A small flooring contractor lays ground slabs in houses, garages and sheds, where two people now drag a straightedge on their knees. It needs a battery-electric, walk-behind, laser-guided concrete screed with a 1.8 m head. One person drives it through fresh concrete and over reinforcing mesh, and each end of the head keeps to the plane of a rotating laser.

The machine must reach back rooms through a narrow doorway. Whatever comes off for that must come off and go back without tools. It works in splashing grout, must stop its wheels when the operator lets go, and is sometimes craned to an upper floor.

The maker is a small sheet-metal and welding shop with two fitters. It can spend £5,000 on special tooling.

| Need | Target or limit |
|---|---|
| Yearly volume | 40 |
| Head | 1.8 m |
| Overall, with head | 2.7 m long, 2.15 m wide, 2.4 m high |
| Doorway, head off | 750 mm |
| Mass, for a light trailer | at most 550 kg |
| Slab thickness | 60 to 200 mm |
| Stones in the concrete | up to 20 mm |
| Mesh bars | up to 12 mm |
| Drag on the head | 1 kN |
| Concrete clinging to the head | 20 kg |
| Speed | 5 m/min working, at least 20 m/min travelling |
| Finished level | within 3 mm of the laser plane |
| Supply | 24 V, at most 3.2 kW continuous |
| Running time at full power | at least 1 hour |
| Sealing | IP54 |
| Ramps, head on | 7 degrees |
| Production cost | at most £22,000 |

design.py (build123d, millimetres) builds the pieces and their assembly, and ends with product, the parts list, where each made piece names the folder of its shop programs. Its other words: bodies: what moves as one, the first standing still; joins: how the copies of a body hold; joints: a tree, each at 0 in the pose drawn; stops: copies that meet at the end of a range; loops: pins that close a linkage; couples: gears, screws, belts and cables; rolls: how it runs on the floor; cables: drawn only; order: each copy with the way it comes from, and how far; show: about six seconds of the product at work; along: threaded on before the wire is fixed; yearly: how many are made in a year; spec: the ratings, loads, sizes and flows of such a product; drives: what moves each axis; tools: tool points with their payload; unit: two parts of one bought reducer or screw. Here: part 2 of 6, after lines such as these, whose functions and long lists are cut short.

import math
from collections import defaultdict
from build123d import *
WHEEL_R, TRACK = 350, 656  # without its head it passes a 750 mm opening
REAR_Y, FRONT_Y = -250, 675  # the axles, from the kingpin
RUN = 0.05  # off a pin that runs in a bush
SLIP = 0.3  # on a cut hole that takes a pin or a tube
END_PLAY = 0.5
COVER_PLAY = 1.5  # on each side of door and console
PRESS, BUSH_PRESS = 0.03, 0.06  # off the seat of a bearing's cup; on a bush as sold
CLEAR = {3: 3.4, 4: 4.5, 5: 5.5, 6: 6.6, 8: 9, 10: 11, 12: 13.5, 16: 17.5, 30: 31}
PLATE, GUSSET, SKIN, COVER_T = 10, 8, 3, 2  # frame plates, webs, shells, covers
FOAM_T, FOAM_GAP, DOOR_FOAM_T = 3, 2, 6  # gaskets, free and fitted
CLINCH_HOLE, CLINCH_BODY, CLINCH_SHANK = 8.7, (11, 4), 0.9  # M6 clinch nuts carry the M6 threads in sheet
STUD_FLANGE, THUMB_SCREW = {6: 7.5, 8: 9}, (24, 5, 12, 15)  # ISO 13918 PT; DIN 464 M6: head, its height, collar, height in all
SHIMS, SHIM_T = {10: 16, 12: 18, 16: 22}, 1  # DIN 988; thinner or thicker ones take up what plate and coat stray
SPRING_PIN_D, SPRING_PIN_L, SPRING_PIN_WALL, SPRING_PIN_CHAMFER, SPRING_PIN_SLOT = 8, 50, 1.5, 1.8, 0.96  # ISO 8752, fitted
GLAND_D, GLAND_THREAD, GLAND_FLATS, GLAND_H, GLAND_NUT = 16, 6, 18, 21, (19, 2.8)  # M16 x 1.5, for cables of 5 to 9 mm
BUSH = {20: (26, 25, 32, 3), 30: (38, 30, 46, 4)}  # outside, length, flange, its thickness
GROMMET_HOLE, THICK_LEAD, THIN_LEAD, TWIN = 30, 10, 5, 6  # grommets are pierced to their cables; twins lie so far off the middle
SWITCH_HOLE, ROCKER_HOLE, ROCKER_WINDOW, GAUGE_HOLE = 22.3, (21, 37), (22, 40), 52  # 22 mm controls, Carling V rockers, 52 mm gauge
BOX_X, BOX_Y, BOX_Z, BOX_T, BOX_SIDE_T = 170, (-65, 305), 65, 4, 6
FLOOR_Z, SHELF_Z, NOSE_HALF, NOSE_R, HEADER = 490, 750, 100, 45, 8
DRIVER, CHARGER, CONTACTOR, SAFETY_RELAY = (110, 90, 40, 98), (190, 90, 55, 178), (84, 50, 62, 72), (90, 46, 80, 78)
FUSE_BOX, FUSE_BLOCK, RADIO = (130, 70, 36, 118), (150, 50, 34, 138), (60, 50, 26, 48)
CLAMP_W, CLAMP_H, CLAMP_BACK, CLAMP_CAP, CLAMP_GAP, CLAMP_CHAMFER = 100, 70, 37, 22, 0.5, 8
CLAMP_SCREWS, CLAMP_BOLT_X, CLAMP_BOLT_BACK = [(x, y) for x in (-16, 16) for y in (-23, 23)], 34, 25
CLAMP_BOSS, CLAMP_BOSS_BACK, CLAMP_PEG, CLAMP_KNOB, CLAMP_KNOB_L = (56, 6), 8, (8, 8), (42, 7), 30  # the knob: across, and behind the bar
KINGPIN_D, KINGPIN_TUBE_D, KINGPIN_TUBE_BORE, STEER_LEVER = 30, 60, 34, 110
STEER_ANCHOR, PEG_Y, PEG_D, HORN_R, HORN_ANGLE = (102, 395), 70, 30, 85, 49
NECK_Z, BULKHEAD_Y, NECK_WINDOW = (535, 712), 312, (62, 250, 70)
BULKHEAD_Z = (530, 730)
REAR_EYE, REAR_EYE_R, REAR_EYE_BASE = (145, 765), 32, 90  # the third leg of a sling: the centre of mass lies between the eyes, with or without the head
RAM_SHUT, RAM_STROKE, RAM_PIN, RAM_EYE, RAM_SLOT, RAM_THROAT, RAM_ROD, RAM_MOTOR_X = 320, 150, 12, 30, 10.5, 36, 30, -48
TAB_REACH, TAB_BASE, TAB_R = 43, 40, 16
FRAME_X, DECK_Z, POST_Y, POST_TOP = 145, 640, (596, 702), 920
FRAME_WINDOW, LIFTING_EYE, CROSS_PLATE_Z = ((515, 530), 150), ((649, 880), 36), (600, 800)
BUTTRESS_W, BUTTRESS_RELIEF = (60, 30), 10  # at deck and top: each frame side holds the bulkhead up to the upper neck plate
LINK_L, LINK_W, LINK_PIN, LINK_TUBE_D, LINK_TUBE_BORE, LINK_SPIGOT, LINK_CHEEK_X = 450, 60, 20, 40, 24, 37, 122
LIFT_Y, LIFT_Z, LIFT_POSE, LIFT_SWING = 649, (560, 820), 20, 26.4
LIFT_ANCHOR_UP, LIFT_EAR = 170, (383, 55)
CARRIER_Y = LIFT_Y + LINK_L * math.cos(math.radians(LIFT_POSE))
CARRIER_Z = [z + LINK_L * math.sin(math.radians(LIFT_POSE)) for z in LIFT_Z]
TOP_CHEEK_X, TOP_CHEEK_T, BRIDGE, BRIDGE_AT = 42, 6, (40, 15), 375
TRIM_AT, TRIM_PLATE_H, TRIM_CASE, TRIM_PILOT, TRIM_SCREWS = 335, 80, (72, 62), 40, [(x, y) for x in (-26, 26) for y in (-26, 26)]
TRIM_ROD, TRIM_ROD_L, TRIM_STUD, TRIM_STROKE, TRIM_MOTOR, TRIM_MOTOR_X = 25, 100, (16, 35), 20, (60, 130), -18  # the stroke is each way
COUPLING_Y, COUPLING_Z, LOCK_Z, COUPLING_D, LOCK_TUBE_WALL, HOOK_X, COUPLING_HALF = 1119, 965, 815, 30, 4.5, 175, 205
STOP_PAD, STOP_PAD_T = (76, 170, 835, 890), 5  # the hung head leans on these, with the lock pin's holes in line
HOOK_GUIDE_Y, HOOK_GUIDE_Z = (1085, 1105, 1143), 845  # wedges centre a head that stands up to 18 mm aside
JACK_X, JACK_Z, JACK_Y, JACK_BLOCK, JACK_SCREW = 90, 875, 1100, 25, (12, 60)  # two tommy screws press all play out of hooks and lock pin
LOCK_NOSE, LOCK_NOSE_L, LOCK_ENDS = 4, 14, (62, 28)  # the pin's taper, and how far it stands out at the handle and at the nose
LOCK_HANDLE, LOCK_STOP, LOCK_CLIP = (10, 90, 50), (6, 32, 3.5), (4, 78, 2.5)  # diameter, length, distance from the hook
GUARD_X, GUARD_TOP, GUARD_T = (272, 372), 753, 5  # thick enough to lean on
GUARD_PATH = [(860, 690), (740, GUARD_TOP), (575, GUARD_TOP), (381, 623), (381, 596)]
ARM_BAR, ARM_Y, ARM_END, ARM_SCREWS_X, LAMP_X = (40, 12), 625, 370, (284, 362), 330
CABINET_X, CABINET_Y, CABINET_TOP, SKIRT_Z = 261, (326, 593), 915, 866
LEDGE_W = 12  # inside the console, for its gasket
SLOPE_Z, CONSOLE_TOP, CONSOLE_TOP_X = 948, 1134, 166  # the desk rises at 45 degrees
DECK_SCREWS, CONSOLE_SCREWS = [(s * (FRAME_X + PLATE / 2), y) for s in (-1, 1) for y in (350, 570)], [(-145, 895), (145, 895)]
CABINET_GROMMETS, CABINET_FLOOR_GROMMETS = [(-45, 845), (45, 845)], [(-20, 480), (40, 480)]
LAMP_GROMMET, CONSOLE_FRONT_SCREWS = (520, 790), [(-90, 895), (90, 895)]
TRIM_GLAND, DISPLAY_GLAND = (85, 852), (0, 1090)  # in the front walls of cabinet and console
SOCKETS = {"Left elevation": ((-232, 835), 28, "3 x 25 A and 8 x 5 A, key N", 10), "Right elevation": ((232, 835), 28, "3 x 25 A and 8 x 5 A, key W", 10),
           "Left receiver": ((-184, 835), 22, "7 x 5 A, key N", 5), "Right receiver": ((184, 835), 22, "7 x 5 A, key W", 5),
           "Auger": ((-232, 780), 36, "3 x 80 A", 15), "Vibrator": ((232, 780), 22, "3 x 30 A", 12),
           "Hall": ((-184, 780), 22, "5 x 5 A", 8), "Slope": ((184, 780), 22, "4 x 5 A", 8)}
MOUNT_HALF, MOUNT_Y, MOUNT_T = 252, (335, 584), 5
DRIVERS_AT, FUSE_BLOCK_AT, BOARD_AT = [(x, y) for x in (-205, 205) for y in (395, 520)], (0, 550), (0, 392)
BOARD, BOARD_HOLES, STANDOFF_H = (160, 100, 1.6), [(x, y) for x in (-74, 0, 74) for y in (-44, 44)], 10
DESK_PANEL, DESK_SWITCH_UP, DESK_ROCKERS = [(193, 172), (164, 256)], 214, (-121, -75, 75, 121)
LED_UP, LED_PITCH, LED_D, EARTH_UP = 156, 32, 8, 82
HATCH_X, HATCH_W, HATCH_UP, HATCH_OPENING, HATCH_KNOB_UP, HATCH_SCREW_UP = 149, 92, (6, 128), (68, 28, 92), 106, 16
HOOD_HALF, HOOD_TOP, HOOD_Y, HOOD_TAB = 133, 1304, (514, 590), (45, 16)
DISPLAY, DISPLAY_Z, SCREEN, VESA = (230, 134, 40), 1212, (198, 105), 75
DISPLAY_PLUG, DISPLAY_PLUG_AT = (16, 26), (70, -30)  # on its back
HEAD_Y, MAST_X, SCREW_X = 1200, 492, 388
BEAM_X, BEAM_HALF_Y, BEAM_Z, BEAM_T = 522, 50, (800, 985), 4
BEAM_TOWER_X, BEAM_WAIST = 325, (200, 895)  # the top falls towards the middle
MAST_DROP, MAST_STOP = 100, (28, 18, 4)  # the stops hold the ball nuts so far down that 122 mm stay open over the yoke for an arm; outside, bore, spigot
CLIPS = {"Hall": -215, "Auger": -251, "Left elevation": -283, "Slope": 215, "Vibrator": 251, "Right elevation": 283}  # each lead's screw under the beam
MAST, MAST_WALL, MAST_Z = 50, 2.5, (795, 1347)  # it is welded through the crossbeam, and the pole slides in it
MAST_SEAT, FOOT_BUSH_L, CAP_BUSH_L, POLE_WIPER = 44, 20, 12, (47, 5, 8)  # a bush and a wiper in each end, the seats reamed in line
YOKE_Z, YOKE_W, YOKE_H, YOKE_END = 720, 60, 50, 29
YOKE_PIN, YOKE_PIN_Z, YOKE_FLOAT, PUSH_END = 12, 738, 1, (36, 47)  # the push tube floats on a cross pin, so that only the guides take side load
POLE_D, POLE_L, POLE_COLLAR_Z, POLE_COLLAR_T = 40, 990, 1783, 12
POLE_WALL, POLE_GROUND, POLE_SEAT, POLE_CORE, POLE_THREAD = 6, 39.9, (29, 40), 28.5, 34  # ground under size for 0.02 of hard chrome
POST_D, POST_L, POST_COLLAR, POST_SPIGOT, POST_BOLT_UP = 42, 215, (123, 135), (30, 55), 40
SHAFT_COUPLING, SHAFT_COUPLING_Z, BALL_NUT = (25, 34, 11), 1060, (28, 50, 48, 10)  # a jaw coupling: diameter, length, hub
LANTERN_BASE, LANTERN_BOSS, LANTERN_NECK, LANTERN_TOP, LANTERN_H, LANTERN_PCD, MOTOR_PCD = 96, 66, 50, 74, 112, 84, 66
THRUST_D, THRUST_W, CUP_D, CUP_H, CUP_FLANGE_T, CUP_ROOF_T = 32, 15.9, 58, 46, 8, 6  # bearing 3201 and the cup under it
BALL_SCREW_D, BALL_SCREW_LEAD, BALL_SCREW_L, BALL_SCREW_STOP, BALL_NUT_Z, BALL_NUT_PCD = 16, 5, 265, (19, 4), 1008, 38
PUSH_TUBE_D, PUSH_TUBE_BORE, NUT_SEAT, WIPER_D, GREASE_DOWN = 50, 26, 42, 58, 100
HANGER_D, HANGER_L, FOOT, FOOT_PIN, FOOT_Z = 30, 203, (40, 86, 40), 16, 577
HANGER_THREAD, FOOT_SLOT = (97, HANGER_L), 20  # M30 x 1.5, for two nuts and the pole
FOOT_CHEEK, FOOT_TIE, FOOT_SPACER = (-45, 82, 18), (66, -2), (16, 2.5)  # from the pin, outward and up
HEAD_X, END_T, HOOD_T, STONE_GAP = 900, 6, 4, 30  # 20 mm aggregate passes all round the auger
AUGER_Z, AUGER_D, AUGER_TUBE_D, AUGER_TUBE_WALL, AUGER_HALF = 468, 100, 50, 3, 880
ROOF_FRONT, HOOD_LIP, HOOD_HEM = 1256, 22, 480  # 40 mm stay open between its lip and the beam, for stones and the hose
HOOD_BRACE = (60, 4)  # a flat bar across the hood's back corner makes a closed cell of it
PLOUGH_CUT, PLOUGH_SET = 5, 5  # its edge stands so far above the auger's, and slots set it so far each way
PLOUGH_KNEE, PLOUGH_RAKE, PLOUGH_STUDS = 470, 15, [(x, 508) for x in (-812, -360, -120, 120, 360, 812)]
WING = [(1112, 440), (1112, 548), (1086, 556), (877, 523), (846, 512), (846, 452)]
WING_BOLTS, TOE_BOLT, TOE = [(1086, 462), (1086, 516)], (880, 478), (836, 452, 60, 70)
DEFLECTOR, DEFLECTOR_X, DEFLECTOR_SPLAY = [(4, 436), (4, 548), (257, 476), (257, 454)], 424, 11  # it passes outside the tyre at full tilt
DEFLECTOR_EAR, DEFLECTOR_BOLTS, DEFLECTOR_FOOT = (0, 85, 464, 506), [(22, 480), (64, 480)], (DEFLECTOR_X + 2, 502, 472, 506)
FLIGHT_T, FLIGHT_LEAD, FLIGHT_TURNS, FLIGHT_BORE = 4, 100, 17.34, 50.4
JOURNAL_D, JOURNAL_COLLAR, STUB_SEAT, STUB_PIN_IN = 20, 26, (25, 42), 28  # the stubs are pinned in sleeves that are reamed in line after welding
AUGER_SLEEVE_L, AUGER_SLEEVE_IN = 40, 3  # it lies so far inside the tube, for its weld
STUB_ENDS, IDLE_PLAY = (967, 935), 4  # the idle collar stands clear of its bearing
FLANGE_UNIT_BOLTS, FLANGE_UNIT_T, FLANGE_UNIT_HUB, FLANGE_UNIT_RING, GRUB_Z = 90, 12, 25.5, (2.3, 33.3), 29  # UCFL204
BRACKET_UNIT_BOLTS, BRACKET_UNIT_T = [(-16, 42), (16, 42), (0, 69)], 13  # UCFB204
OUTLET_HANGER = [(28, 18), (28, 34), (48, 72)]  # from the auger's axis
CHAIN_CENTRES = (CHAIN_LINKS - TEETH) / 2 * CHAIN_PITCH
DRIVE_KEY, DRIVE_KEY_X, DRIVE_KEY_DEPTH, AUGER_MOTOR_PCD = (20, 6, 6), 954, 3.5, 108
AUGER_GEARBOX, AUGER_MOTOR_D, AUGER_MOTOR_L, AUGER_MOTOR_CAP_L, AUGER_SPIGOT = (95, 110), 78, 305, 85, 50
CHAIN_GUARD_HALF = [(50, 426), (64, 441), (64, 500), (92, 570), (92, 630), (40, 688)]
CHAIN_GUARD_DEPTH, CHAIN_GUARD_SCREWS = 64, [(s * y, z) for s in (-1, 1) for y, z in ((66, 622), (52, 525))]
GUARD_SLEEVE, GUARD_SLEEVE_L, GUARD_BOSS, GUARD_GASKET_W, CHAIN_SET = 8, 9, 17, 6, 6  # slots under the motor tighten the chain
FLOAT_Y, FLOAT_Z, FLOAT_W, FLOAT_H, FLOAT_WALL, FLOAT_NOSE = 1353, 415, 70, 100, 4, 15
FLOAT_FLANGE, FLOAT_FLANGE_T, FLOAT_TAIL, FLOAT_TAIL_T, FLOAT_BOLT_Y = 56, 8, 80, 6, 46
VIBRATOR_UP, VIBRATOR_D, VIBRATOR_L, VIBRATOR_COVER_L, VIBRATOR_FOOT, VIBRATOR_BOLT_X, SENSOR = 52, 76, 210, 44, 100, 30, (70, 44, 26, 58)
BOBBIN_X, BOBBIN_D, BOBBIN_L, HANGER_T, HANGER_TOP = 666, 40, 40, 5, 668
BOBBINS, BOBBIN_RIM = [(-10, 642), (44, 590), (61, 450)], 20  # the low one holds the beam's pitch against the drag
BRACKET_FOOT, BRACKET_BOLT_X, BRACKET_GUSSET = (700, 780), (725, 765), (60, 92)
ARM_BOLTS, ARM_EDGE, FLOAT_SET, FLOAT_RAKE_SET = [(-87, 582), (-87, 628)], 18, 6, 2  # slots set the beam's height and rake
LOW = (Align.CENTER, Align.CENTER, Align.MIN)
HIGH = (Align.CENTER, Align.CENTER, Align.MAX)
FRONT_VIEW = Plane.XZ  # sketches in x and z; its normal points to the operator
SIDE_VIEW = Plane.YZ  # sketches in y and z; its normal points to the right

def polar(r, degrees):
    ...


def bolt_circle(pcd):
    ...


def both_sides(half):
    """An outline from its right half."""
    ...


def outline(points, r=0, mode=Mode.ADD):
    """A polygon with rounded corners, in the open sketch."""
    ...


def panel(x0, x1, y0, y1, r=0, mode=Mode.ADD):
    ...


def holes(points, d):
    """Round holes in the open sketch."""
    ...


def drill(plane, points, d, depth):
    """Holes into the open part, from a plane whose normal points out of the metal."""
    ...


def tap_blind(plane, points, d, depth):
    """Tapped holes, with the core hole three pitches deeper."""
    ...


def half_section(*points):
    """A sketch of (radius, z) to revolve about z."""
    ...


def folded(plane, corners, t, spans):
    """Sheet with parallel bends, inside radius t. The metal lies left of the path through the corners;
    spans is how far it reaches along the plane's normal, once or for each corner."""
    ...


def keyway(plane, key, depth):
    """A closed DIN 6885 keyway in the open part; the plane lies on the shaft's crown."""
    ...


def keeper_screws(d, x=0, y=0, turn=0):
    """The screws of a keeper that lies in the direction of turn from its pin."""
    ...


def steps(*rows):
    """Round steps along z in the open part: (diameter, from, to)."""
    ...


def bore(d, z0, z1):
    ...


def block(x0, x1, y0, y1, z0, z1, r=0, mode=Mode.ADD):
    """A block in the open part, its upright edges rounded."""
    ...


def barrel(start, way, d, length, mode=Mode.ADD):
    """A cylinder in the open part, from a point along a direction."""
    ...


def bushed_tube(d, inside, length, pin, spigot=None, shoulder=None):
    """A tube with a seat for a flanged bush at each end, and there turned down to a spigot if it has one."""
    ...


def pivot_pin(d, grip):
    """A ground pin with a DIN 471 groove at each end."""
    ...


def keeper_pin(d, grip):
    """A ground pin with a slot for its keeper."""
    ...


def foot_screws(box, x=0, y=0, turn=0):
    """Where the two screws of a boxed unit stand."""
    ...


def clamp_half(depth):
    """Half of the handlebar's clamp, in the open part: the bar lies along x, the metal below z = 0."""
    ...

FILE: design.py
def make_bar_block():
    with BuildPart() as half:
        clamp_half(CLAMP_BACK)
        tap_blind(Plane.XY.offset(-CLAMP_GAP), CLAMP_SCREWS, 10, 20)
        for s in (-1, 1):
            barrel((s * CLAMP_BOLT_X, -CLAMP_H / 2, -CLAMP_BOLT_BACK), (0, 1, 0), CLEAR[10], CLAMP_H, Mode.SUBTRACT)
        barrel((0, CLAMP_H / 2, -CLAMP_BOSS_BACK), (0, -1, 0), CLAMP_PEG[0], CLAMP_PEG[1] + 1, Mode.SUBTRACT)
        barrel((-CLAMP_KNOB[0], CLAMP_H / 2, -CLAMP_KNOB[1]), (0, -1, 0), 6, CLAMP_H / 2, Mode.SUBTRACT)
    return half.part


def make_bar_cap():
    with BuildPart() as half:
        clamp_half(CLAMP_CAP)
        drill(Plane.XY, CLAMP_SCREWS, CLEAR[10], CLAMP_CAP)
    return half.part


def make_clamp_boss():
    (d, h), (peg, length) = CLAMP_BOSS, CLAMP_PEG
    r = (peg + PRESS) / 2
    with BuildPart() as boss:
        revolve(half_section((0, -length), (r - 0.5, -length), (r, 0.5 - length), (r, 0), (d / 2, 0), (d / 2, h - 2), (d / 2 - 2, h), (0, h)), Axis.Z)
    return boss.part


# ---------------------------------------------------------------- front frame
KINGPIN_TUBE_Z = FLOOR_Z + PLATE + BUSH[KINGPIN_D][3]
KINGPIN_TUBE_L = SHELF_Z - 2 * END_PLAY - BUSH[KINGPIN_D][3] - KINGPIN_TUBE_Z
KINGPIN_GRIP, RAM_GRIP, LINK_GRIP, LOCK_GRIP = SHELF_Z + PLATE - FLOOR_Z, RAM_EYE, 2 * (FRAME_X + PLATE), 2 * (HOOK_X + PLATE)
LINK_TUBE_L = 2 * (FRAME_X - END_PLAY - BUSH[LINK_PIN][3])


def make_kingpin_tube():
    return bushed_tube(KINGPIN_TUBE_D, KINGPIN_TUBE_BORE, KINGPIN_TUBE_L, KINGPIN_D)


def make_kingpin():
    return keeper_pin(KINGPIN_D, KINGPIN_GRIP)


def make_neck_plate():
    with BuildPart() as plate:
        with BuildSketch():
            outline(both_sides([polar(NOSE_R, -18), (FRAME_X - 5, BULKHEAD_Y - 20), (FRAME_X - 5, BULKHEAD_Y)]))
            Circle(NOSE_R)
            holes([(0, 0)], KINGPIN_TUBE_D + SLIP)
            holes([(s * NECK_WINDOW[0], NECK_WINDOW[1]) for s in (-1, 1)], NECK_WINDOW[2])
        extrude(amount=GUSSET)
    return plate.part


def make_neck_web():
    low, high = NECK_Z[0] + GUSSET, NECK_Z[1]
    with BuildPart() as web:
        with BuildSketch():
            panel(KINGPIN_TUBE_D / 2, BULKHEAD_Y, low, high)
            holes([(y, (low + high) / 2) for y in (115, 230)], 80)
        extrude(amount=GUSSET)
    return web.part


def make_steering_peg():
    with BuildPart() as peg:
        Cylinder(PEG_D / 2, SHELF_Z + PLATE - NECK_Z[1] - GUSSET, align=LOW)
    return peg.part


def make_lifting_lug():
    (y, z), base = REAR_EYE, NECK_Z[1] + GUSSET
    with BuildPart() as lug:
        with BuildSketch():
            outline([(y - REAR_EYE_BASE / 2, base), (y + REAR_EYE_BASE / 2, base), (y + REAR_EYE_R, z), (y - REAR_EYE_R, z)])
            with Locations(REAR_EYE):
                Circle(REAR_EYE_R)
            holes([REAR_EYE], LIFTING_EYE[1])
        extrude(amount=PLATE / 2, both=True)
    return lug.part


def make_bulkhead():
    with BuildPart() as plate:
        with BuildSketch():
            panel(-FRAME_X, FRAME_X, *BULKHEAD_Z, 3)
            holes([(s * FRAME_X / 2, (sum(NECK_Z) + GUSSET) / 2) for s in (-1, 1)], 105)
        extrude(amount=-GUSSET)
    return plate.part


def make_frame_side():
    base, (back, front), buttress = WHEEL_R + BOX_Z, POST_Y, BULKHEAD_Y + GUSSET
    with BuildPart() as side:
        with BuildSketch() as face:
            outline([(FRONT_Y - BOX_Y[1] + 15, base), (FRONT_Y - BOX_Y[0] - 12, base), (front, LIFT_Z[0]), (front, POST_TOP - 25), (front - 25, POST_TOP), (back + 27, POST_TOP),
                     (back + 4, POST_TOP - 25), (back, SKIRT_Z - 6), (back, DECK_Z), (buttress, DECK_Z), (buttress, BULKHEAD_Z[1]),
                     (buttress - BUTTRESS_W[1], BULKHEAD_Z[1]), (buttress - BUTTRESS_W[0], DECK_Z), (BULKHEAD_Y - 10, FLOOR_Z + 20)])
            holes([(buttress + BUTTRESS_RELIEF / 2, DECK_Z)], BUTTRESS_RELIEF)  # rounds the inside corner below the cabinet's seat
            fillet(face.vertices().sort_by_distance((buttress, DECK_Z, 0))[1:], 1.5)
            holes([(LIFT_Y, z) for z in LIFT_Z], LINK_PIN)
            holes([p for z in LIFT_Z for p in keeper_screws(LINK_PIN, LIFT_Y, z, 180)], 6)
            for at, d in (FRAME_WINDOW, LIFTING_EYE):
                holes([at], d)
        extrude(amount=PLATE)
        tap_blind(Plane((0, DECK_Z, PLATE / 2), x_dir=(1, 0, 0), z_dir=(0, 1, 0)), [(y, 0) for _, y in DECK_SCREWS[:2]], 5, 12)
    return side.part


def make_cross_plate():
    with BuildPart() as plate:
        with BuildSketch():
            panel(-FRAME_X, FRAME_X, *CROSS_PLATE_Z, 3)
            holes([(s * 85, sum(CROSS_PLATE_Z) / 2) for s in (-1, 1)], 70)
        extrude(amount=-PLATE)
    return plate.part


def make_actuator_tab():
    with BuildPart() as tab:
        with BuildSketch():
            outline([(0, TAB_R), (-TAB_REACH, TAB_BASE / 2), (-TAB_REACH, -TAB_BASE / 2), (0, -TAB_R)])
            Circle(TAB_R)
            holes([(0, 0)], RAM_PIN)
        extrude(amount=PLATE / 2, both=True)
    return tab.part


def make_actuator_pin():
    return pivot_pin(RAM_PIN, RAM_GRIP)


def make_mudguard_arm():
    (width, t), root = ARM_BAR, FRAME_X + PLATE
    with BuildPart() as arm:
        block(root, ARM_END, -width / 2, width / 2, -t, 0)
        drill(Plane.XY, [(x, 0) for x in (*ARM_SCREWS_X, LAMP_X)], 6, t)
    return arm.part


def mudguard(side):
    with BuildPart() as guard:
        add(folded(SIDE_VIEW, GUARD_PATH, GUARD_T, tuple(sorted(side * x for x in GUARD_X))))
        drill(Plane.XY.offset(GUARD_TOP), [(side * x, ARM_Y) for x in (*ARM_SCREWS_X, LAMP_X)], CLEAR[6], GUARD_T)
    return guard.part


def make_left_mudguard():
    return mudguard(-1)


def make_right_mudguard():
    return mudguard(1)


# ---------------------------------------------------------------- cabinet and console
CABINET_INSIDE, CONSOLE_X, LEDGE_Z = CABINET_X - COVER_T, CABINET_X + COVER_PLAY, CABINET_TOP + FOAM_GAP
CONSOLE_Y = (CABINET_Y[0] - COVER_PLAY - COVER_T, CABINET_Y[1] + COVER_PLAY + COVER_T)
CREST_Y = CONSOLE_Y[0] + CONSOLE_TOP - SLOPE_Z
DESK = Plane((0, CONSOLE_Y[0], SLOPE_Z), x_dir=(1, 0, 0), z_dir=(0, -1, 1))
LEDS = [(LED_PITCH * k, LED_UP) for k in range(-3, 4)]
HATCH_SCREWS = [(s * HATCH_X, up) for up in (HATCH_KNOB_UP, HATCH_SCREW_UP) for s in (-1, 1)]


def make_cabinet_floor():
    back, front = CABINET_Y
    with BuildPart() as floor:
        add(folded(SIDE_VIEW, [(back + COVER_T, DECK_Z), (front, DECK_Z), (front, CABINET_TOP)], COVER_T, (-CABINET_INSIDE, CABINET_INSIDE)))
        chamfer(floor.edges().filter_by(Axis.Z).group_by(Axis.Y)[0], COVER_T)
        deck, wall = Plane.XY.offset(DECK_Z + COVER_T), FRONT_VIEW.offset(COVER_T - front)
        drill(deck, DECK_SCREWS, CLEAR[5], COVER_T)
        drill(deck, CABINET_FLOOR_GROMMETS, GROMMET_HOLE, COVER_T)
        for at, shell, _, _ in SOCKETS.values():
            drill(wall, [at], shell + SLIP, COVER_T)
        drill(wall, [TRIM_GLAND], GLAND_D + SLIP, COVER_T)
        drill(wall, CONSOLE_FRONT_SCREWS, CLINCH_HOLE, COVER_T)
    return floor.part


def make_cabinet_shell():
    back, front = CABINET_Y
    with BuildPart() as shell:
        add(folded(Plane.XY, [(-CABINET_X, front), (-CABINET_X, back), (CABINET_X, back), (CABINET_X, front)], COVER_T, (DECK_Z, CABINET_TOP)))
        drill(FRONT_VIEW.offset(-back), CABINET_GROMMETS, GROMMET_HOLE, COVER_T)
        drill(FRONT_VIEW.offset(-back), CONSOLE_SCREWS, CLINCH_HOLE, COVER_T)
        drill(SIDE_VIEW.offset(CABINET_X), [LAMP_GROMMET], GROMMET_HOLE, 2 * CABINET_X)
    return shell.part


def make_mounting_plate():
    with BuildPart() as plate:
        with BuildSketch():
            panel(-MOUNT_HALF, MOUNT_HALF, *MOUNT_Y, 6)
            holes(DECK_SCREWS, CLEAR[5])
            holes(CABINET_FLOOR_GROMMETS, GROMMET_HOLE + 14)
            holes([p for at in DRIVERS_AT for p in foot_screws(DRIVER, *at, 90)] + foot_screws(FUSE_BLOCK, *FUSE_BLOCK_AT), 4)
            holes([(BOARD_AT[0] + x, BOARD_AT[1] + y) for x, y in BOARD_HOLES], 3)
        extrude(amount=MOUNT_T)
    return plate.part


def make_controller_board():
    with BuildPart() as board:
        with BuildSketch():
            RectangleRounded(*BOARD[:2], 3)
            holes(BOARD_HOLES, 3.2)
        extrude(amount=BOARD[2])
    return board.part


def hatch_opening(x, mode=Mode.ADD):
    width, low, high = HATCH_OPENING
    panel(x - width / 2, x + width / 2, low, high, 8, mode)


def make_console():
    (back, front), wide, knee, narrow = CONSOLE_Y, (-CONSOLE_X, CONSOLE_X), (1 - CONSOLE_X, CONSOLE_X - 1), (-CONSOLE_TOP_X, CONSOLE_TOP_X)
    with BuildPart() as console:
        add(folded(SIDE_VIEW, [(front, SKIRT_Z + 14), (front, SLOPE_Z - 1), (front, CONSOLE_TOP), (CREST_Y, CONSOLE_TOP), (back, SLOPE_Z), (back, SKIRT_Z)],
                   COVER_T, [wide, wide, narrow, narrow, knee, wide]))
        with Locations(*[DESK.location * Pos(x, DESK_SWITCH_UP) for x in DESK_ROCKERS]):
            Box(*ROCKER_HOLE, COVER_T, align=HIGH, mode=Mode.SUBTRACT)
        drill(DESK, [(0, DESK_SWITCH_UP)], SWITCH_HOLE, COVER_T)
        drill(DESK, LEDS, LED_D + 0.2, COVER_T)
        drill(DESK, [(0, EARTH_UP)], CLEAR[6], COVER_T)
        with BuildSketch(DESK):
            for s in (-1, 1):
                hatch_opening(s * HATCH_X)
        extrude(amount=-COVER_T, mode=Mode.SUBTRACT)
        drill(DESK, HATCH_SCREWS, CLINCH_HOLE, COVER_T)
        drill(FRONT_VIEW.offset(COVER_T - front), [DISPLAY_GLAND], GLAND_D + SLIP, COVER_T)
        drill(FRONT_VIEW.offset(-back), CONSOLE_SCREWS, CLEAR[6], COVER_T)
        drill(FRONT_VIEW.offset(COVER_T - front), CONSOLE_FRONT_SCREWS, CLEAR[6], COVER_T)
    return console.part


def console_seam(edge):
    """Where the cheeks are welded to its top and its desk."""
    return edge.bounding_box().min.Z > CONSOLE_TOP - 3 * COVER_T or edge.center().Y < CREST_Y and abs(edge.center().X) > HATCH_X + HATCH_W / 2


def make_right_console_cheek():
    (back, front), x = CONSOLE_Y, CONSOLE_X + COVER_T
    with BuildPart() as cheek:
        add(folded(FRONT_VIEW, [(x, SKIRT_Z), (x, SLOPE_Z + 0.5), (CONSOLE_TOP_X + 1.8, CONSOLE_TOP + 1)], COVER_T, [(-front, -back), (-front, -back), (-front, -CREST_Y)]))
    return cheek.part


def make_left_console_cheek():
    with BuildPart() as cheek:
        add(make_right_console_cheek())
        mirror(about=Plane.YZ, mode=Mode.REPLACE)
    return cheek.part


def cabinet_rim(inset, r):
    """In the open sketch: a frame over the cabinet's top edge, so far inside the console's walls."""
    back, front = CONSOLE_Y[0] + COVER_T, CONSOLE_Y[1] - COVER_T
    panel(inset - CONSOLE_X, CONSOLE_X - inset, back + inset, front - inset, r)
    panel(LEDGE_W - CONSOLE_X, CONSOLE_X - LEDGE_W, back + LEDGE_W, front - LEDGE_W, 6, Mode.SUBTRACT)


def make_console_ledge():
    with BuildPart() as ledge:
        with BuildSketch():
            cabinet_rim(0, 1)
        extrude(amount=COVER_T)
    return ledge.part


def make_console_gasket():
    with BuildPart() as gasket:
        with BuildSketch():
            cabinet_rim(0.1, 2)
        extrude(amount=-FOAM_T)
    return gasket.part


def make_desk_panel():
    with BuildPart() as plate:
        with BuildSketch():
            outline(both_sides(DESK_PANEL), 5)
            holes([(0, DESK_SWITCH_UP)], SWITCH_HOLE)
            with Locations(*[(x, DESK_SWITCH_UP) for x in DESK_ROCKERS]):
                Rectangle(*ROCKER_WINDOW, mode=Mode.SUBTRACT)
        extrude(amount=COVER_T)
    return plate.part


def hatch_outline(inset):
    panel(inset - HATCH_W / 2, HATCH_W / 2 - inset, HATCH_UP[0] + inset, HATCH_UP[1] - inset, 8 - inset)
    holes([(0, HATCH_KNOB_UP), (0, HATCH_SCREW_UP)], CLEAR[6])


def make_hatch():
    with BuildPart() as hatch:
        with BuildSketch():
            hatch_outline(0)
        extrude(amount=COVER_T)
    return hatch.part

def make_hatch_gasket():
    with BuildPart() as gasket:
        with BuildSketch():
            hatch_outline(1)
            hatch_opening(0, Mode.SUBTRACT)
        extrude(amount=-FOAM_T)
    return gasket.part


def make_display_hood():
    with BuildPart() as hood:
        add(folded(FRONT_VIEW, both_sides([(HOOD_HALF, CONSOLE_TOP), (HOOD_HALF, HOOD_TOP)]), COVER_T, (-HOOD_Y[1], -HOOD_Y[0])))
    return hood.part


def make_display_rim():
    """Open below: what falls into the hood runs off over the desk."""
    (tab, rise), top = HOOD_TAB, HOOD_TOP + 2
    with BuildPart() as rim:
        with BuildSketch():
            outline(both_sides([(HOOD_HALF + 2, CONSOLE_TOP), (HOOD_HALF + 2, top), (tab + 8, top), (tab - 4, top + rise)]), 5)
            panel(10 - HOOD_HALF, HOOD_HALF - 10, CONSOLE_TOP - 8, HOOD_TOP - 10, 6, Mode.SUBTRACT)
        extrude(amount=COVER_T)
    return rim.part


def make_display_back():
    with BuildPart() as back:
        with BuildSketch():
            panel(-HOOD_HALF, HOOD_HALF, CONSOLE_TOP, HOOD_TOP, 2 * COVER_T)
            holes([(DISPLAY_PLUG_AT[0], DISPLAY_Z + DISPLAY_PLUG_AT[1])], DISPLAY_PLUG[0] + 6)
            with Locations((0, DISPLAY_Z)), GridLocations(VESA, VESA, 2, 2):  # VESA 75
                Circle(CLEAR[4] / 2, mode=Mode.SUBTRACT)
        extrude(amount=-COVER_T)
    return back.part


# ---------------------------------------------------------------- lift and quick coupling
BEAM_BACK, LINK_SHOULDER = HEAD_Y - BEAM_HALF_Y, LINK_CHEEK_X - GUSSET / 2
STOP_Y = BEAM_BACK - STOP_PAD_T


def make_link_tube():
    return bushed_tube(LINK_TUBE_D, LINK_TUBE_BORE, LINK_TUBE_L, LINK_PIN, LINK_SPIGOT, LINK_SHOULDER)


def make_link_pin():
    return keeper_pin(LINK_PIN, LINK_GRIP)


def make_link_cheek():
    with BuildPart() as cheek:
        with BuildSketch():
            with Locations((LINK_L / 2, 0)):
                SlotCenterToCenter(LINK_L, LINK_W)
            holes([(0, 0), (LINK_L, 0)], LINK_SPIGOT + SLIP)
        extrude(amount=GUSSET / 2, both=True)
    return cheek.part


def make_link_spine():
    x, y = LIFT_EAR
    with BuildPart() as spine:
        with BuildSketch():
            with Locations((LINK_L / 2, 0)):
                SlotCenterToCenter(LINK_L, LINK_W)
            outline([(x - TAB_R - 6, 0), (LINK_L, 0), (LINK_L, LINK_W / 2), (x + polar(TAB_R, 60)[0], y + polar(TAB_R, 60)[1]), (x - TAB_R, y)])
            with Locations(LIFT_EAR):
                Circle(TAB_R)
            holes([(0, 0), (LINK_L, 0)], LINK_TUBE_D + SLIP)
            holes([LIFT_EAR], RAM_PIN)
        extrude(amount=PLATE / 2, both=True)
    return spine.part


def top_cheek(length):
    """From a link tube to the actuator plate or the bridge."""
    with BuildPart() as cheek:
        with BuildSketch():
            Circle(LINK_W / 2)
            outline([(0, -LINK_W / 2), (length, -BRIDGE[0] / 2), (length, BRIDGE[0] / 2), (0, LINK_W / 2)])
            holes([(0, 0)], LINK_TUBE_D + SLIP)
        extrude(amount=TOP_CHEEK_T)
    return cheek.part


def make_long_top_cheek():
    return top_cheek(TRIM_AT)


def make_short_top_cheek():
    return top_cheek(LINK_L - BRIDGE_AT - BRIDGE[1])


def make_link_bridge():
    (width, t), half = BRIDGE, TOP_CHEEK_X + TOP_CHEEK_T
    with BuildPart() as bridge:
        block(-half, half, -width / 2, width / 2, 0, t)
        bore(CLEAR[TRIM_STUD[0]], 0, t)
    return bridge.part


def make_actuator_plate():
    with BuildPart() as plate:
        with BuildSketch():
            RectangleRounded(2 * (TOP_CHEEK_X + TOP_CHEEK_T), TRIM_PLATE_H, 8)
            holes([(0, 0)], TRIM_PILOT + SLIP)
            holes(TRIM_SCREWS, CLEAR[8])
        extrude(amount=PLATE)
    return plate.part


def make_carrier_cheek():
    back, (low, high) = CARRIER_Y - 30, CARRIER_Z
    with BuildPart() as cheek:
        with BuildSketch():
            outline([(back, low - 30), (CARRIER_Y + 25, low - 30), (STOP_Y, LOCK_Z - 25), (STOP_Y, high + 32), (back, high + 32)], 14)
            holes([(CARRIER_Y, z) for z in CARRIER_Z], LINK_PIN)
            holes([p for z in CARRIER_Z for p in keeper_screws(LINK_PIN, CARRIER_Y, z, 180)], 6)
            holes([(COUPLING_Y, COUPLING_Z), (COUPLING_Y, LOCK_Z)], COUPLING_D + SLIP)
        extrude(amount=PLATE)
    return cheek.part


def make_coupling_bar():
    with BuildPart() as bar:
        Cylinder(COUPLING_D / 2, 2 * COUPLING_HALF)
        Cylinder(COUPLING_D / 2 - LOCK_TUBE_WALL, 2 * COUPLING_HALF, mode=Mode.SUBTRACT)
    return bar.part


def make_lock_tube():
    with BuildPart() as tube:
        Cylinder(COUPLING_D / 2, LINK_GRIP)
        Cylinder(COUPLING_D / 2 - LOCK_TUBE_WALL, LINK_GRIP, mode=Mode.SUBTRACT)
    return tube.part


def make_lock_pin():
    r, hook = LINK_PIN / 2, LOCK_GRIP / 2
    tail, nose = -hook - LOCK_ENDS[0], hook + LOCK_ENDS[1]
    with BuildPart() as pin:
        revolve(half_section((0, tail), (r - 1, tail), (r, tail + 1), (r, nose - LOCK_NOSE_L), (r - LOCK_NOSE, nose), (0, nose)), Axis.Z)
        for d, z in ((LOCK_HANDLE[0], -hook - LOCK_HANDLE[2]), (LOCK_STOP[0], -hook - LOCK_STOP[2]), (LOCK_CLIP[0] + 0.5, hook + LOCK_CLIP[2])):
            barrel((0, -LINK_PIN, z), (0, 1, 0), d, 2 * LINK_PIN, Mode.SUBTRACT)
    return pin.part


def make_hook_guide():
    (back, knee, tip), root = HOOK_GUIDE_Y, FRAME_X + PLATE
    with BuildPart() as wedge:
        with BuildSketch():
            outline([(root, back), (HOOK_X - 1, back), (HOOK_X - 1, knee), (root + 1, tip), (root, tip)])
        extrude(amount=PLATE / 2, both=True)
    return wedge.part


def make_jack_block():
    half = JACK_BLOCK / 2
    with BuildPart() as jack:
        block(JACK_X - 15, FRAME_X, -half, half, -half, half)
        barrel((JACK_X, -half, 0), (0, 1, 0), JACK_SCREW[0], JACK_BLOCK, Mode.SUBTRACT)
    return jack.part


def make_stop_pad():
    with BuildPart() as pad:
        with BuildSketch():
            panel(*STOP_PAD, 4)
        extrude(amount=STOP_PAD_T / 2, both=True)
    return pad.part


def make_hook():
    r, back, top = COUPLING_D / 2 + SLIP / 2, COUPLING_Y - 30, COUPLING_Z + 40
    with BuildPart() as hook:
        with BuildSketch():
            outline([(BEAM_BACK, LOCK_Z - 32), (BEAM_BACK, BEAM_WAIST[1]), (HEAD_Y + 20, BEAM_WAIST[1]), (BEAM_BACK + 10, top), (back + 15, top), (back, top - 20), (back, COUPLING_Z - 12),
                     (COUPLING_Y - r, COUPLING_Z - 12), (COUPLING_Y - r, COUPLING_Z), (COUPLING_Y + r, COUPLING_Z), (COUPLING_Y + r, COUPLING_Z - 60), (back, LOCK_Z + 30), (back, LOCK_Z - 10), (back + 22, LOCK_Z - 32)])
            holes([(COUPLING_Y, COUPLING_Z)], 2 * r)
            holes([(COUPLING_Y, LOCK_Z)], LINK_PIN + SLIP)
        extrude(amount=PLATE)
    return hook.part


# ---------------------------------------------------------------- crossbeam, elevation and masts
YOKE_TOP = YOKE_Z + YOKE_H
MAST_FOOT_H, MAST_CAP_H = (bush + POLE_WIPER[1] for bush in (FOOT_BUSH_L, CAP_BUSH_L))
LANTERN_Z, THRUST_Z = BEAM_Z[1] + CUP_FLANGE_T, BEAM_Z[1] + CUP_H
FOOT_CHEEK_Y = FOOT[1] / 2 + END_PLAY
FOOT_GRIP = 2 * (FOOT_CHEEK_Y + GUSSET)
CLIP_SCREWS, PUSH_Z = [(x, 0) for x in CLIPS.values()], YOKE_TOP + YOKE_FLOAT - PUSH_END[1]
BEAM_FRONT, BEAM_DIP = BEAM_HALF_Y - SKIN, [(BEAM_TOWER_X, BEAM_Z[1]), BEAM_WAIST]


def mast_openings(z):
    """In the open part: where the masts pass a 4 mm wall whose top is at z."""
    half = (MAST + SLIP) / 2
    for s in (-1, 1):
        block(s * MAST_X - half, s * MAST_X + half, -half, half, z - BEAM_T, z, 2 * MAST_WALL, Mode.SUBTRACT)


def make_crossbeam():
    low, high = BEAM_Z
    with BuildPart() as beam:
        add(folded(SIDE_VIEW, [(-BEAM_HALF_Y, high), (-BEAM_HALF_Y, low), (BEAM_FRONT, low)], BEAM_T, (-BEAM_X, BEAM_X)))
        with BuildSketch(FRONT_VIEW.offset(BEAM_HALF_Y)):
            outline(both_sides(BEAM_DIP))
        extrude(amount=BEAM_T, both=True, mode=Mode.SUBTRACT)
        mast_openings(low + BEAM_T)
        drill(Plane.XY.offset(low + BEAM_T), [(s * SCREW_X, 0) for s in (-1, 1)], WIPER_D, BEAM_T)
        drill(Plane.XY.offset(low + BEAM_T), CLIP_SCREWS, CLINCH_HOLE, BEAM_T)
    return beam.part


def make_crossbeam_top():
    face = Plane.XY.offset(BEAM_Z[1])
    with BuildPart() as top:
        add(folded(FRONT_VIEW, both_sides([(BEAM_X, BEAM_Z[1]), *BEAM_DIP]), BEAM_T, (-BEAM_FRONT, BEAM_HALF_Y - BEAM_T)))
        mast_openings(BEAM_Z[1])
        for s in (-1, 1):
            drill(face, [(s * SCREW_X, 0)], PUSH_TUBE_D + 2, BEAM_T)
            drill(face, [(s * SCREW_X + x, y) for x, y in bolt_circle(LANTERN_PCD)], CLINCH_HOLE, BEAM_T)
    return top.part


def make_crossbeam_front():
    low, high = BEAM_Z
    with BuildPart() as front:
        with BuildSketch():
            outline(both_sides([(BEAM_X, low), (BEAM_X, high), *BEAM_DIP]))
            holes([(s * SCREW_X, high - GREASE_DOWN) for s in (-1, 1)], GROMMET_HOLE)  # to grease the ball nuts
        extrude(amount=SKIN)
    return front.part


def make_crossbeam_end():
    with BuildPart() as end:
        with BuildSketch():
            panel(-BEAM_HALF_Y, BEAM_HALF_Y, *BEAM_Z, 2)
        extrude(amount=SKIN)
    return end.part


def make_thrust_cup():
    """Its roof carries the thrust bearing, and under it the ball nut's stop."""
    inside, outside, eye, under = PUSH_TUBE_D / 2 + 1, CUP_D / 2 - 2 * RUN, THRUST_D / 2 - 3, CUP_H - CUP_ROOF_T
    with BuildPart() as cup:
        revolve(half_section((inside + 0.5, 0), (LANTERN_BASE / 2, 0), (LANTERN_BASE / 2, CUP_FLANGE_T), (outside, CUP_FLANGE_T), (outside, CUP_H - 1), (outside - 1, CUP_H),
                             (eye, CUP_H), (eye, under), (inside, under), (inside, 0.5)), Axis.Z)
        drill(Plane.XY.offset(CUP_FLANGE_T), bolt_circle(LANTERN_PCD), CLEAR[6], CUP_FLANGE_T)
    return cup.part


def make_mast_stop():
    """Its shoulder, z = 0, lies under the thrust cup's roof; the ball nut meets its lower end."""
    (outside, inside, top), r = MAST_STOP, (THRUST_D - 6 + PRESS) / 2
    end = BALL_NUT_Z + BALL_NUT[3] - MAST_DROP + END_PLAY - (THRUST_Z - CUP_ROOF_T)
    with BuildPart() as stop:
        revolve(half_section((inside / 2, end), (outside / 2, end), (outside / 2, 0), (r, 0), (r, top - 0.5), (r - 0.5, top), (inside / 2, top)), Axis.Z)
    return stop.part


LANTERN_FLANGE_T, LANTERN_BOSS_H, LANTERN_TOP_T, LANTERN_BORE, MOTOR_SPIGOT = 8, 42, 14, 28, 36
LANTERN_SEAT = THRUST_Z - LANTERN_Z + THRUST_W


def make_motor_lantern():
    seat, inside, neck, collar, bell = THRUST_D / 2, LANTERN_BORE / 2, LANTERN_NECK / 2, LANTERN_H - LANTERN_TOP_T, THRUST_Z - LANTERN_Z + END_PLAY
    with BuildPart() as lantern:
        revolve(half_section((CUP_D / 2 + 0.5, 0), (LANTERN_BASE / 2, 0), (LANTERN_BASE / 2, LANTERN_FLANGE_T), (LANTERN_BOSS / 2, LANTERN_FLANGE_T), (LANTERN_BOSS / 2, LANTERN_BOSS_H),
                             (neck, LANTERN_BOSS_H), (neck, collar), (LANTERN_TOP / 2, collar), (LANTERN_TOP / 2, LANTERN_H), (MOTOR_SPIGOT / 2 + 0.5, LANTERN_H),
                             (MOTOR_SPIGOT / 2, LANTERN_H - 0.5), (MOTOR_SPIGOT / 2, LANTERN_H - 4), (inside, LANTERN_H - 4), (inside, LANTERN_SEAT), (seat, LANTERN_SEAT),
                             (seat, bell + 0.5), (seat + 0.5, bell), (CUP_D / 2, bell), (CUP_D / 2, 0.5)), Axis.Z)
        drill(Plane.XY.offset(LANTERN_FLANGE_T), bolt_circle(LANTERN_PCD), CLEAR[6], LANTERN_FLANGE_T)
        drill(Plane.XY.offset(LANTERN_H), bolt_circle(MOTOR_PCD), 4, LANTERN_TOP_T)
    return lantern.part


def make_push_tube():
    top, r, inside, seat, (end, shoulder) = BALL_NUT_Z - PUSH_Z, PUSH_TUBE_D / 2, PUSH_TUBE_BORE / 2, (BALL_NUT[0] + 2 * RUN) / 2, PUSH_END
    with BuildPart() as tube:
        revolve(half_section((inside, 0), (end / 2 - 1, 0), (end / 2, 1), (end / 2, shoulder), (r - 2, shoulder), (r, shoulder + 4), (r, top - 0.7), (r - 0.7, top),
                             (seat + 0.7, top), (seat, top - 0.7), (seat, top - NUT_SEAT), (inside, top - NUT_SEAT)), Axis.Z)
        tap_blind(Plane.XY.offset(top), bolt_circle(BALL_NUT_PCD), 5, 13)
        barrel((0, -r, YOKE_PIN_Z - PUSH_Z), (0, 1, 0), YOKE_PIN, 2 * r, Mode.SUBTRACT)
    return tube.part


def make_yoke():
    span = MAST_X - SCREW_X
    with BuildPart() as yoke:
        with BuildSketch():
            panel(-YOKE_END, span + YOKE_END, -YOKE_W / 2, YOKE_W / 2)
            holes([(span, 0)], CLEAR[HANGER_D])
            holes([(0, 0)], PUSH_END[0] + 2 * YOKE_FLOAT)
        extrude(amount=YOKE_H)
        with BuildSketch(FRONT_VIEW), Locations((0, YOKE_PIN_Z - YOKE_Z)):
            SlotCenterToCenter(2 * YOKE_FLOAT, YOKE_PIN)
        extrude(amount=YOKE_W / 2, both=True, mode=Mode.SUBTRACT)
    return yoke.part


def make_yoke_pin():
    return pivot_pin(YOKE_PIN, YOKE_W + 2 * SHIM_T)


def make_mast():
    with BuildPart() as mast:
        with BuildSketch():
            RectangleRounded(MAST, MAST, 2 * MAST_WALL)
            RectangleRounded(MAST - 2 * MAST_WALL, MAST - 2 * MAST_WALL, MAST_WALL, mode=Mode.SUBTRACT)
        extrude(amount=MAST_Z[1] - MAST_Z[0] - MAST_FOOT_H - MAST_CAP_H)
    return mast.part


def mast_end(height):
    """The seat of a bush, and over it that of a wiper."""
    d, depth, _ = POLE_WIPER
    with BuildPart() as end:
        block(-MAST / 2, MAST / 2, -MAST / 2, MAST / 2, 0, height, 2 * MAST_WALL)
        bore(MAST_SEAT, 0, height)
        bore(d - PRESS, height - depth, height)
    return end.part


def make_mast_foot():
    return mast_end(MAST_FOOT_H)


def make_mast_cap():
    return mast_end(MAST_CAP_H)


def make_pole():
    r, inside, seat, depth = POLE_GROUND / 2, POLE_D / 2 - POLE_WALL, POLE_SEAT[0] / 2, POLE_SEAT[1]
    with BuildPart() as pole:
        revolve(half_section((POLE_CORE / 2, 0), (r - 1, 0), (r, 2), (r, POLE_L - 0.5), (r - 0.5, POLE_L), (seat + 0.5, POLE_L), (seat, POLE_L - 0.5), (seat, POLE_L - depth),
                             (inside, POLE_L - depth), (inside, depth), (POLE_CORE / 2, depth)), Axis.Z)
        bore(HANGER_D, 0, POLE_THREAD)
    return pole.part


def make_pole_plug():
    plug, neck, collar, spigot = (POLE_SEAT[0] + BUSH_PRESS) / 2, POLE_GROUND / 2, 25, POST_SPIGOT[0] / 2 - RUN
    shoulder, top = YOKE_TOP + POLE_L - POLE_COLLAR_Z, POLE_COLLAR_T + POST_SPIGOT[1] - 2
    tip = shoulder - POLE_SEAT[1] + 5
    with BuildPart() as part:
        revolve(half_section((0, tip), (plug - 1, tip), (plug, tip + 2), (plug, shoulder), (neck, shoulder), (neck, 0), (collar, 0), (collar, 4), (POST_D / 2, POLE_COLLAR_T),
                             (spigot, POLE_COLLAR_T), (spigot, top - 1), (spigot - 1, top), (0, top)), Axis.Z)
        barrel((-collar, 0, POLE_COLLAR_T + POST_BOLT_UP), (1, 0, 0), CLEAR[8], 2 * collar, Mode.SUBTRACT)
    return part.part


def make_receiver_post():
    r, (socket, depth), (low, high), collar = POST_D / 2, POST_SPIGOT, POST_COLLAR, 26
    with BuildPart() as post:
        revolve(half_section((socket / 2 + 0.5, 0), (r, 0), (r, low), (collar, low + 5), (collar, high), (r, high), (r, POST_L - 2), (r - 2, POST_L), (0, POST_L),
                             (0, depth), (socket / 2, depth), (socket / 2, 0.5)), Axis.Z)
        barrel((-r, 0, POST_BOLT_UP), (1, 0, 0), CLEAR[8], POST_D, Mode.SUBTRACT)
    return post.part


def make_hanger():
    r, groove, (start, end) = HANGER_D / 2, 13.85, HANGER_THREAD
    with BuildPart() as hanger:
        revolve(half_section((0, 0), (r - 0.5, 0), (r, 0.5), (r, start - 4), (groove, start - 4), (groove, start), (r, start), (r, end - 1.5), (r - 1.5, end), (0, end)), Axis.Z)
    return hanger.part


def make_hanger_foot():
    with BuildPart() as foot:
        Box(*FOOT)
        barrel((0, -FOOT[1] / 2, 0), (0, 1, 0), FOOT_PIN, FOOT[1], Mode.SUBTRACT)
        barrel((0, 0, 0), (1, 0, 0), 8, FOOT[0], Mode.SUBTRACT)  # a set screw holds the pin
    return foot.part


def make_foot_pin():
    return pivot_pin(FOOT_PIN, FOOT_GRIP + 2 * SHIM_T)


# ---------------------------------------------------------------- head
HOOD_R = AUGER_D // 2 + STONE_GAP + HOOD_T
HEAD_BACK, HEAD_TOP, PLOUGH_Z, MOTOR_Z = HEAD_Y - HOOD_R, AUGER_Z + HOOD_R, AUGER_Z - AUGER_D // 2 + PLOUGH_CUT, AUGER_Z + CHAIN_CENTRES
LIP_EDGE = (ROOF_FRONT, HEAD_TOP - HOOD_LIP)
PLOUGH_EDGE = (HEAD_BACK + (PLOUGH_KNEE - PLOUGH_Z - 1) * math.tan(math.radians(PLOUGH_RAKE)), PLOUGH_Z + 1)
END_X, FLOAT_TOP, BRACKET_X, LUG_X = HEAD_X + END_T, FLOAT_Z + FLOAT_H, BOBBIN_X + BOBBIN_L, BOBBIN_X - 2 * END_T
VIBRATOR_BOLTS, BRACKET_BOLTS = ([(x, s * FLOAT_BOLT_Y) for x in row for s in (-1, 1)] for row in ((-VIBRATOR_BOLT_X, VIBRATOR_BOLT_X), BRACKET_BOLT_X))
SENSOR_AT = (330, HEAD_Y)  # near a foot, where the hood twists least


def make_auger_hood():
    with BuildPart() as hood:
        add(folded(SIDE_VIEW, [LIP_EDGE, (ROOF_FRONT, HEAD_TOP), (HEAD_BACK, HEAD_TOP), (HEAD_BACK, HOOD_HEM)], HOOD_T, (-HEAD_X, HEAD_X)))
        drill(Plane.XY.offset(HEAD_TOP), foot_screws(SENSOR, *SENSOR_AT), 4, HOOD_T)
    return hood.part


def make_hood_brace():
    width, t = HOOD_BRACE
    with BuildPart() as brace:
        block(-HEAD_X, HEAD_X - GUSSET, -width / 2, width / 2, -t, 0)
    return brace.part


def make_right_end_plate():
    """A narrow hanger under the roof, with a web that closes the hood's cell: the concrete leaves below and before it."""
    inside, (foot, knee, head) = HOOD_R - HOOD_T, OUTLET_HANGER
    with BuildPart() as plate:
        with BuildSketch():
            outline([foot, knee, head, (head[0], inside), (HOOD_T - inside, inside), (-inside, inside - HOOD_T), (-inside, knee[1]), (-knee[0], knee[1]), (-foot[0], foot[1])], 2)
            holes(BRACKET_UNIT_BOLTS, 8)
        extrude(amount=-GUSSET)
    return plate.part


def make_left_end_plate():
    with BuildPart() as plate:
        with BuildSketch():
            outline([(HEAD_Y + y, z) for y, z in both_sides(CHAIN_GUARD_HALF)], 12)
            panel(WING_BOLTS[0][0] - 20, HEAD_Y, WING[0][1] + 4, HEAD_TOP, 2 * HOOD_T)  # with the ear for the wing
            holes([(HEAD_Y, AUGER_Z)], JOURNAL_COLLAR + 4)
            holes([(HEAD_Y + s * FLANGE_UNIT_BOLTS / 2, AUGER_Z) for s in (-1, 1)], CLEAR[10])
            holes(WING_BOLTS, CLEAR[8])
            holes([(HEAD_Y + y, z) for y, z in CHAIN_GUARD_SCREWS], 6)
            for points, d in (([(0, 0)], AUGER_SPIGOT + 2 * SLIP), (bolt_circle(AUGER_MOTOR_PCD), CLEAR[8])):
                with Locations(*[(HEAD_Y + y, MOTOR_Z + CHAIN_SET / 2 + z) for y, z in points]):
                    SlotCenterToCenter(CHAIN_SET, d, rotation=90, mode=Mode.SUBTRACT)
        extrude(amount=END_T)
    return plate.part


def make_plough():
    with BuildPart() as plough:
        add(folded(SIDE_VIEW, [PLOUGH_EDGE, (HEAD_BACK, PLOUGH_KNEE), (HEAD_BACK, HEAD_TOP - 6)], HOOD_T, (HOOD_T - HEAD_X, END_X + 4)))
        with BuildSketch(FRONT_VIEW.offset(-HEAD_BACK)), Locations(*PLOUGH_STUDS):
            SlotCenterToCenter(2 * PLOUGH_SET, STUD_FLANGE[8] + 0.5, rotation=90)
        extrude(amount=HOOD_T, mode=Mode.SUBTRACT)
    return plough.part


def make_wing():
    with BuildPart() as wing:
        with BuildSketch():
            outline(WING, 3)
            holes([*WING_BOLTS, TOE_BOLT], CLEAR[8])
        extrude(amount=HOOD_T)
    return wing.part


def make_wing_toe():
    y, z, length, height = TOE
    with BuildPart() as toe:
        with BuildSketch():
            panel(y, y + length, z, z + height, 3)
            holes([TOE_BOLT], CLEAR[8])
        extrude(amount=END_T)
    return toe.part


def make_deflector():
    with BuildPart() as blade:
        with BuildSketch():
            outline(DEFLECTOR, 3)
            holes(DEFLECTOR_BOLTS, CLEAR[8])
        extrude(amount=HOOD_T)
    return blade.part


def make_deflector_ear():
    with BuildPart() as ear:
        with BuildSketch():
            panel(*DEFLECTOR_EAR, 2)
            holes(DEFLECTOR_BOLTS, CLEAR[8])
        extrude(amount=END_T)
    return ear.part


def make_deflector_foot():
    with BuildPart() as foot:
        with BuildSketch():
            panel(*DEFLECTOR_FOOT, 8)
        extrude(amount=HOOD_T)
    return foot.part


def foot_cheek(side, slot):
    (inner, outer, top), (tie_x, tie_z) = FOOT_CHEEK, FOOT_TIE
    with BuildPart() as cheek:
        with BuildSketch() as face:
            panel(*sorted((side * inner, side * outer)), HEAD_TOP - FOOT_Z, top)
            fillet(face.vertices().group_by(Axis.Y)[-1], 14)
            holes([(side * tie_x, tie_z)], CLEAR[10])
            if slot:
                with Locations((slot / 2, 0)):  # a tilted head draws the pin outward
                    SlotCenterToCenter(slot + 4, FOOT_PIN + SLIP, mode=Mode.SUBTRACT)
            else:
                holes([(0, 0)], FOOT_PIN)
        extrude(amount=GUSSET)
    return cheek.part


def make_pivot_cheek():
    return foot_cheek(-1, 0)


def make_slotted_cheek():
    return foot_cheek(1, FOOT_SLOT)


def make_cheek_spacer():
    d, wall = FOOT_SPACER
    with BuildPart() as spacer:
        steps((d, SHIM_T - FOOT_CHEEK_Y, FOOT_CHEEK_Y))
        bore(d - 2 * wall, -FOOT_CHEEK_Y, FOOT_CHEEK_Y)
    return spacer.part


def make_auger_tube():
    with BuildPart() as tube:
        with BuildSketch():
            Circle(AUGER_TUBE_D / 2)
            Circle(AUGER_TUBE_D / 2 - AUGER_TUBE_WALL, mode=Mode.SUBTRACT)
        extrude(amount=AUGER_HALF, both=True)
        for s in (-1, 1):
            barrel((-AUGER_TUBE_D, 0, s * (AUGER_HALF - STUB_PIN_IN)), (1, 0, 0), SPRING_PIN_D, 2 * AUGER_TUBE_D, Mode.SUBTRACT)
    return tube.part


def make_auger_sleeve():
    """The tube's end is z = 0."""
    d, top = AUGER_TUBE_D - 2 * AUGER_TUBE_WALL - SLIP, -AUGER_SLEEVE_IN
    with BuildPart() as sleeve:
        steps((d, top - AUGER_SLEEVE_L, top))
        chamfer(sleeve.edges().filter_by(GeomType.CIRCLE).sort_by(Axis.Z)[0], 1)
        bore(STUB_SEAT[0], top - AUGER_SLEEVE_L, top)
        barrel((0, -d, -STUB_PIN_IN), (0, 1, 0), SPRING_PIN_D, 2 * d, Mode.SUBTRACT)
    return sleeve.part


FLIGHT_DEPTH, FLIGHT_R = (AUGER_D - FLIGHT_BORE) / 2, (AUGER_D + FLIGHT_BORE) / 4


def make_auger_flight():
    with BuildPart() as flight:
        with BuildSketch(Plane.XZ), Locations((FLIGHT_R, 0)):
            Rectangle(FLIGHT_DEPTH, FLIGHT_T)
        sweep(path=Edge.make_helix(FLIGHT_LEAD, FLIGHT_LEAD * FLIGHT_TURNS, FLIGHT_R), is_frenet=True)
    return flight.part


def auger_stub(collar_end, end):
    """From the tube's end outward, in the open part."""
    plug, rim, collar, journal = (STUB_SEAT[0] - RUN) / 2, AUGER_TUBE_D / 2, JOURNAL_COLLAR / 2, JOURNAL_D / 2 - 0.01
    root, shoulder, tip = -STUB_SEAT[1], collar_end - AUGER_HALF, end - AUGER_HALF
    revolve(half_section((0, root), (plug - 1, root), (plug, root + 1), (plug, 0), (rim, 0), (rim, 5), (collar, 5), (collar, shoulder), (journal, shoulder),
                         (journal, tip - 1), (journal - 1, tip), (0, tip)), Axis.Z)
    barrel((0, -rim, -STUB_PIN_IN), (0, 1, 0), SPRING_PIN_D, 2 * rim, Mode.SUBTRACT)


def make_drive_stub():
    with BuildPart() as stub:
        auger_stub(END_X + FLANGE_UNIT_RING[0], STUB_ENDS[0])
        keyway(Plane((JOURNAL_D / 2, 0, DRIVE_KEY_X - AUGER_HALF), x_dir=(0, 0, 1), z_dir=(1, 0, 0)), DRIVE_KEY, DRIVE_KEY_DEPTH)
    return stub.part


def make_idle_stub():
    with BuildPart() as stub:
        auger_stub(HEAD_X + FLANGE_UNIT_RING[0] - IDLE_PLAY, STUB_ENDS[1])
    return stub.part


def make_chain_guard():
    shape, bosses = both_sides(CHAIN_GUARD_HALF), CHAIN_GUARD_SCREWS
    with BuildPart() as guard:
        with BuildSketch():
            outline(shape, 12)
        extrude(amount=CHAIN_GUARD_DEPTH)
        chamfer(guard.faces().sort_by(Axis.Z)[-1].edges(), SKIN)
        with BuildSketch():
            outline(shape, 12)
            offset(amount=-SKIN)
            holes(bosses, GUARD_BOSS)
        extrude(amount=CHAIN_GUARD_DEPTH - SKIN, mode=Mode.SUBTRACT)
        face = Plane.XY.offset(CHAIN_GUARD_DEPTH)
        drill(face, bosses, GUARD_SLEEVE + SLIP, CHAIN_GUARD_DEPTH)
        drill(face, bosses, GUARD_SLEEVE + 4.5, CHAIN_GUARD_DEPTH + FOAM_GAP - GUARD_SLEEVE_L)
    return guard.part


def make_guard_gasket():
    shape = both_sides(CHAIN_GUARD_HALF)
    with BuildPart() as gasket:
        with BuildSketch():
            outline(shape, 12)
            with BuildSketch(mode=Mode.SUBTRACT):
                outline(shape, 12)
                offset(amount=-GUARD_GASKET_W)
                with Locations(*[(y + math.copysign(20, y), z) for y, z in CHAIN_GUARD_SCREWS]):  # a tab under each boss
                    SlotCenterToCenter(40, GUARD_BOSS, mode=Mode.SUBTRACT)
            holes(CHAIN_GUARD_SCREWS, GUARD_SLEEVE + SLIP)
        extrude(amount=FOAM_T)
    return gasket.part

def make_arm_lug():
    """A post at the hood's front edge, with a low rib that passes under the auger's motor."""
    (y, low), (_, high) = ((FLOAT_Y + y, z) for y, z in ARM_BOLTS)
    rib, top = HEAD_TOP + 8, high + FLOAT_SET + 16
    with BuildPart() as lug:
        with BuildSketch():
            outline([(HEAD_BACK + 2 * HOOD_T, HEAD_TOP), (ROOF_FRONT, HEAD_TOP), LIP_EDGE, (y + ARM_EDGE, rib), (y + ARM_EDGE, top), (y - ARM_EDGE, top), (y - ARM_EDGE, low),
                     (HEAD_Y + 18, rib), (HEAD_BACK + 2 * HOOD_T, rib)], 2)
            with Locations((y, low), (y, high)):
                SlotCenterToCenter(2 * FLOAT_SET, CLEAR[10], rotation=90, mode=Mode.SUBTRACT)
        extrude(amount=END_T)
    return lug.part


def saddle_outline(base, gap):
    """The edge of a plate that reaches over the beam, and round its flange down to the low bobbin."""
    (top_y, _), (_, middle_z), (_, low_z) = BOBBINS
    leg, front = FLOAT_FLANGE + gap, FLOAT_FLANGE + gap + BOBBIN_RIM
    return [(leg, base), (leg, FLOAT_TOP - FLOAT_FLANGE_T - gap), (FLOAT_W / 2 + gap, low_z + BOBBIN_RIM), (FLOAT_W / 2 + gap, low_z - BOBBIN_RIM), (front, low_z - BOBBIN_RIM),
            (front, middle_z + 10), (top_y + BOBBIN_RIM, HANGER_TOP), (top_y - BOBBIN_RIM, HANGER_TOP)]


def make_bobbin_arm():
    (y, low), (_, high) = ARM_BOLTS
    base = low - ARM_EDGE
    with BuildPart() as arm:
        with BuildSketch():
            outline([*saddle_outline(base, 8), (y - ARM_EDGE, high + ARM_EDGE), (y - ARM_EDGE, base)], 5)
            holes(BOBBINS, CLEAR[8])
            holes([(y, low)], CLEAR[10])
            with Locations((y, high)):
                SlotCenterToCenter(2 * FLOAT_RAKE_SET, CLEAR[10], mode=Mode.SUBTRACT)
        extrude(amount=END_T)
    return arm.part
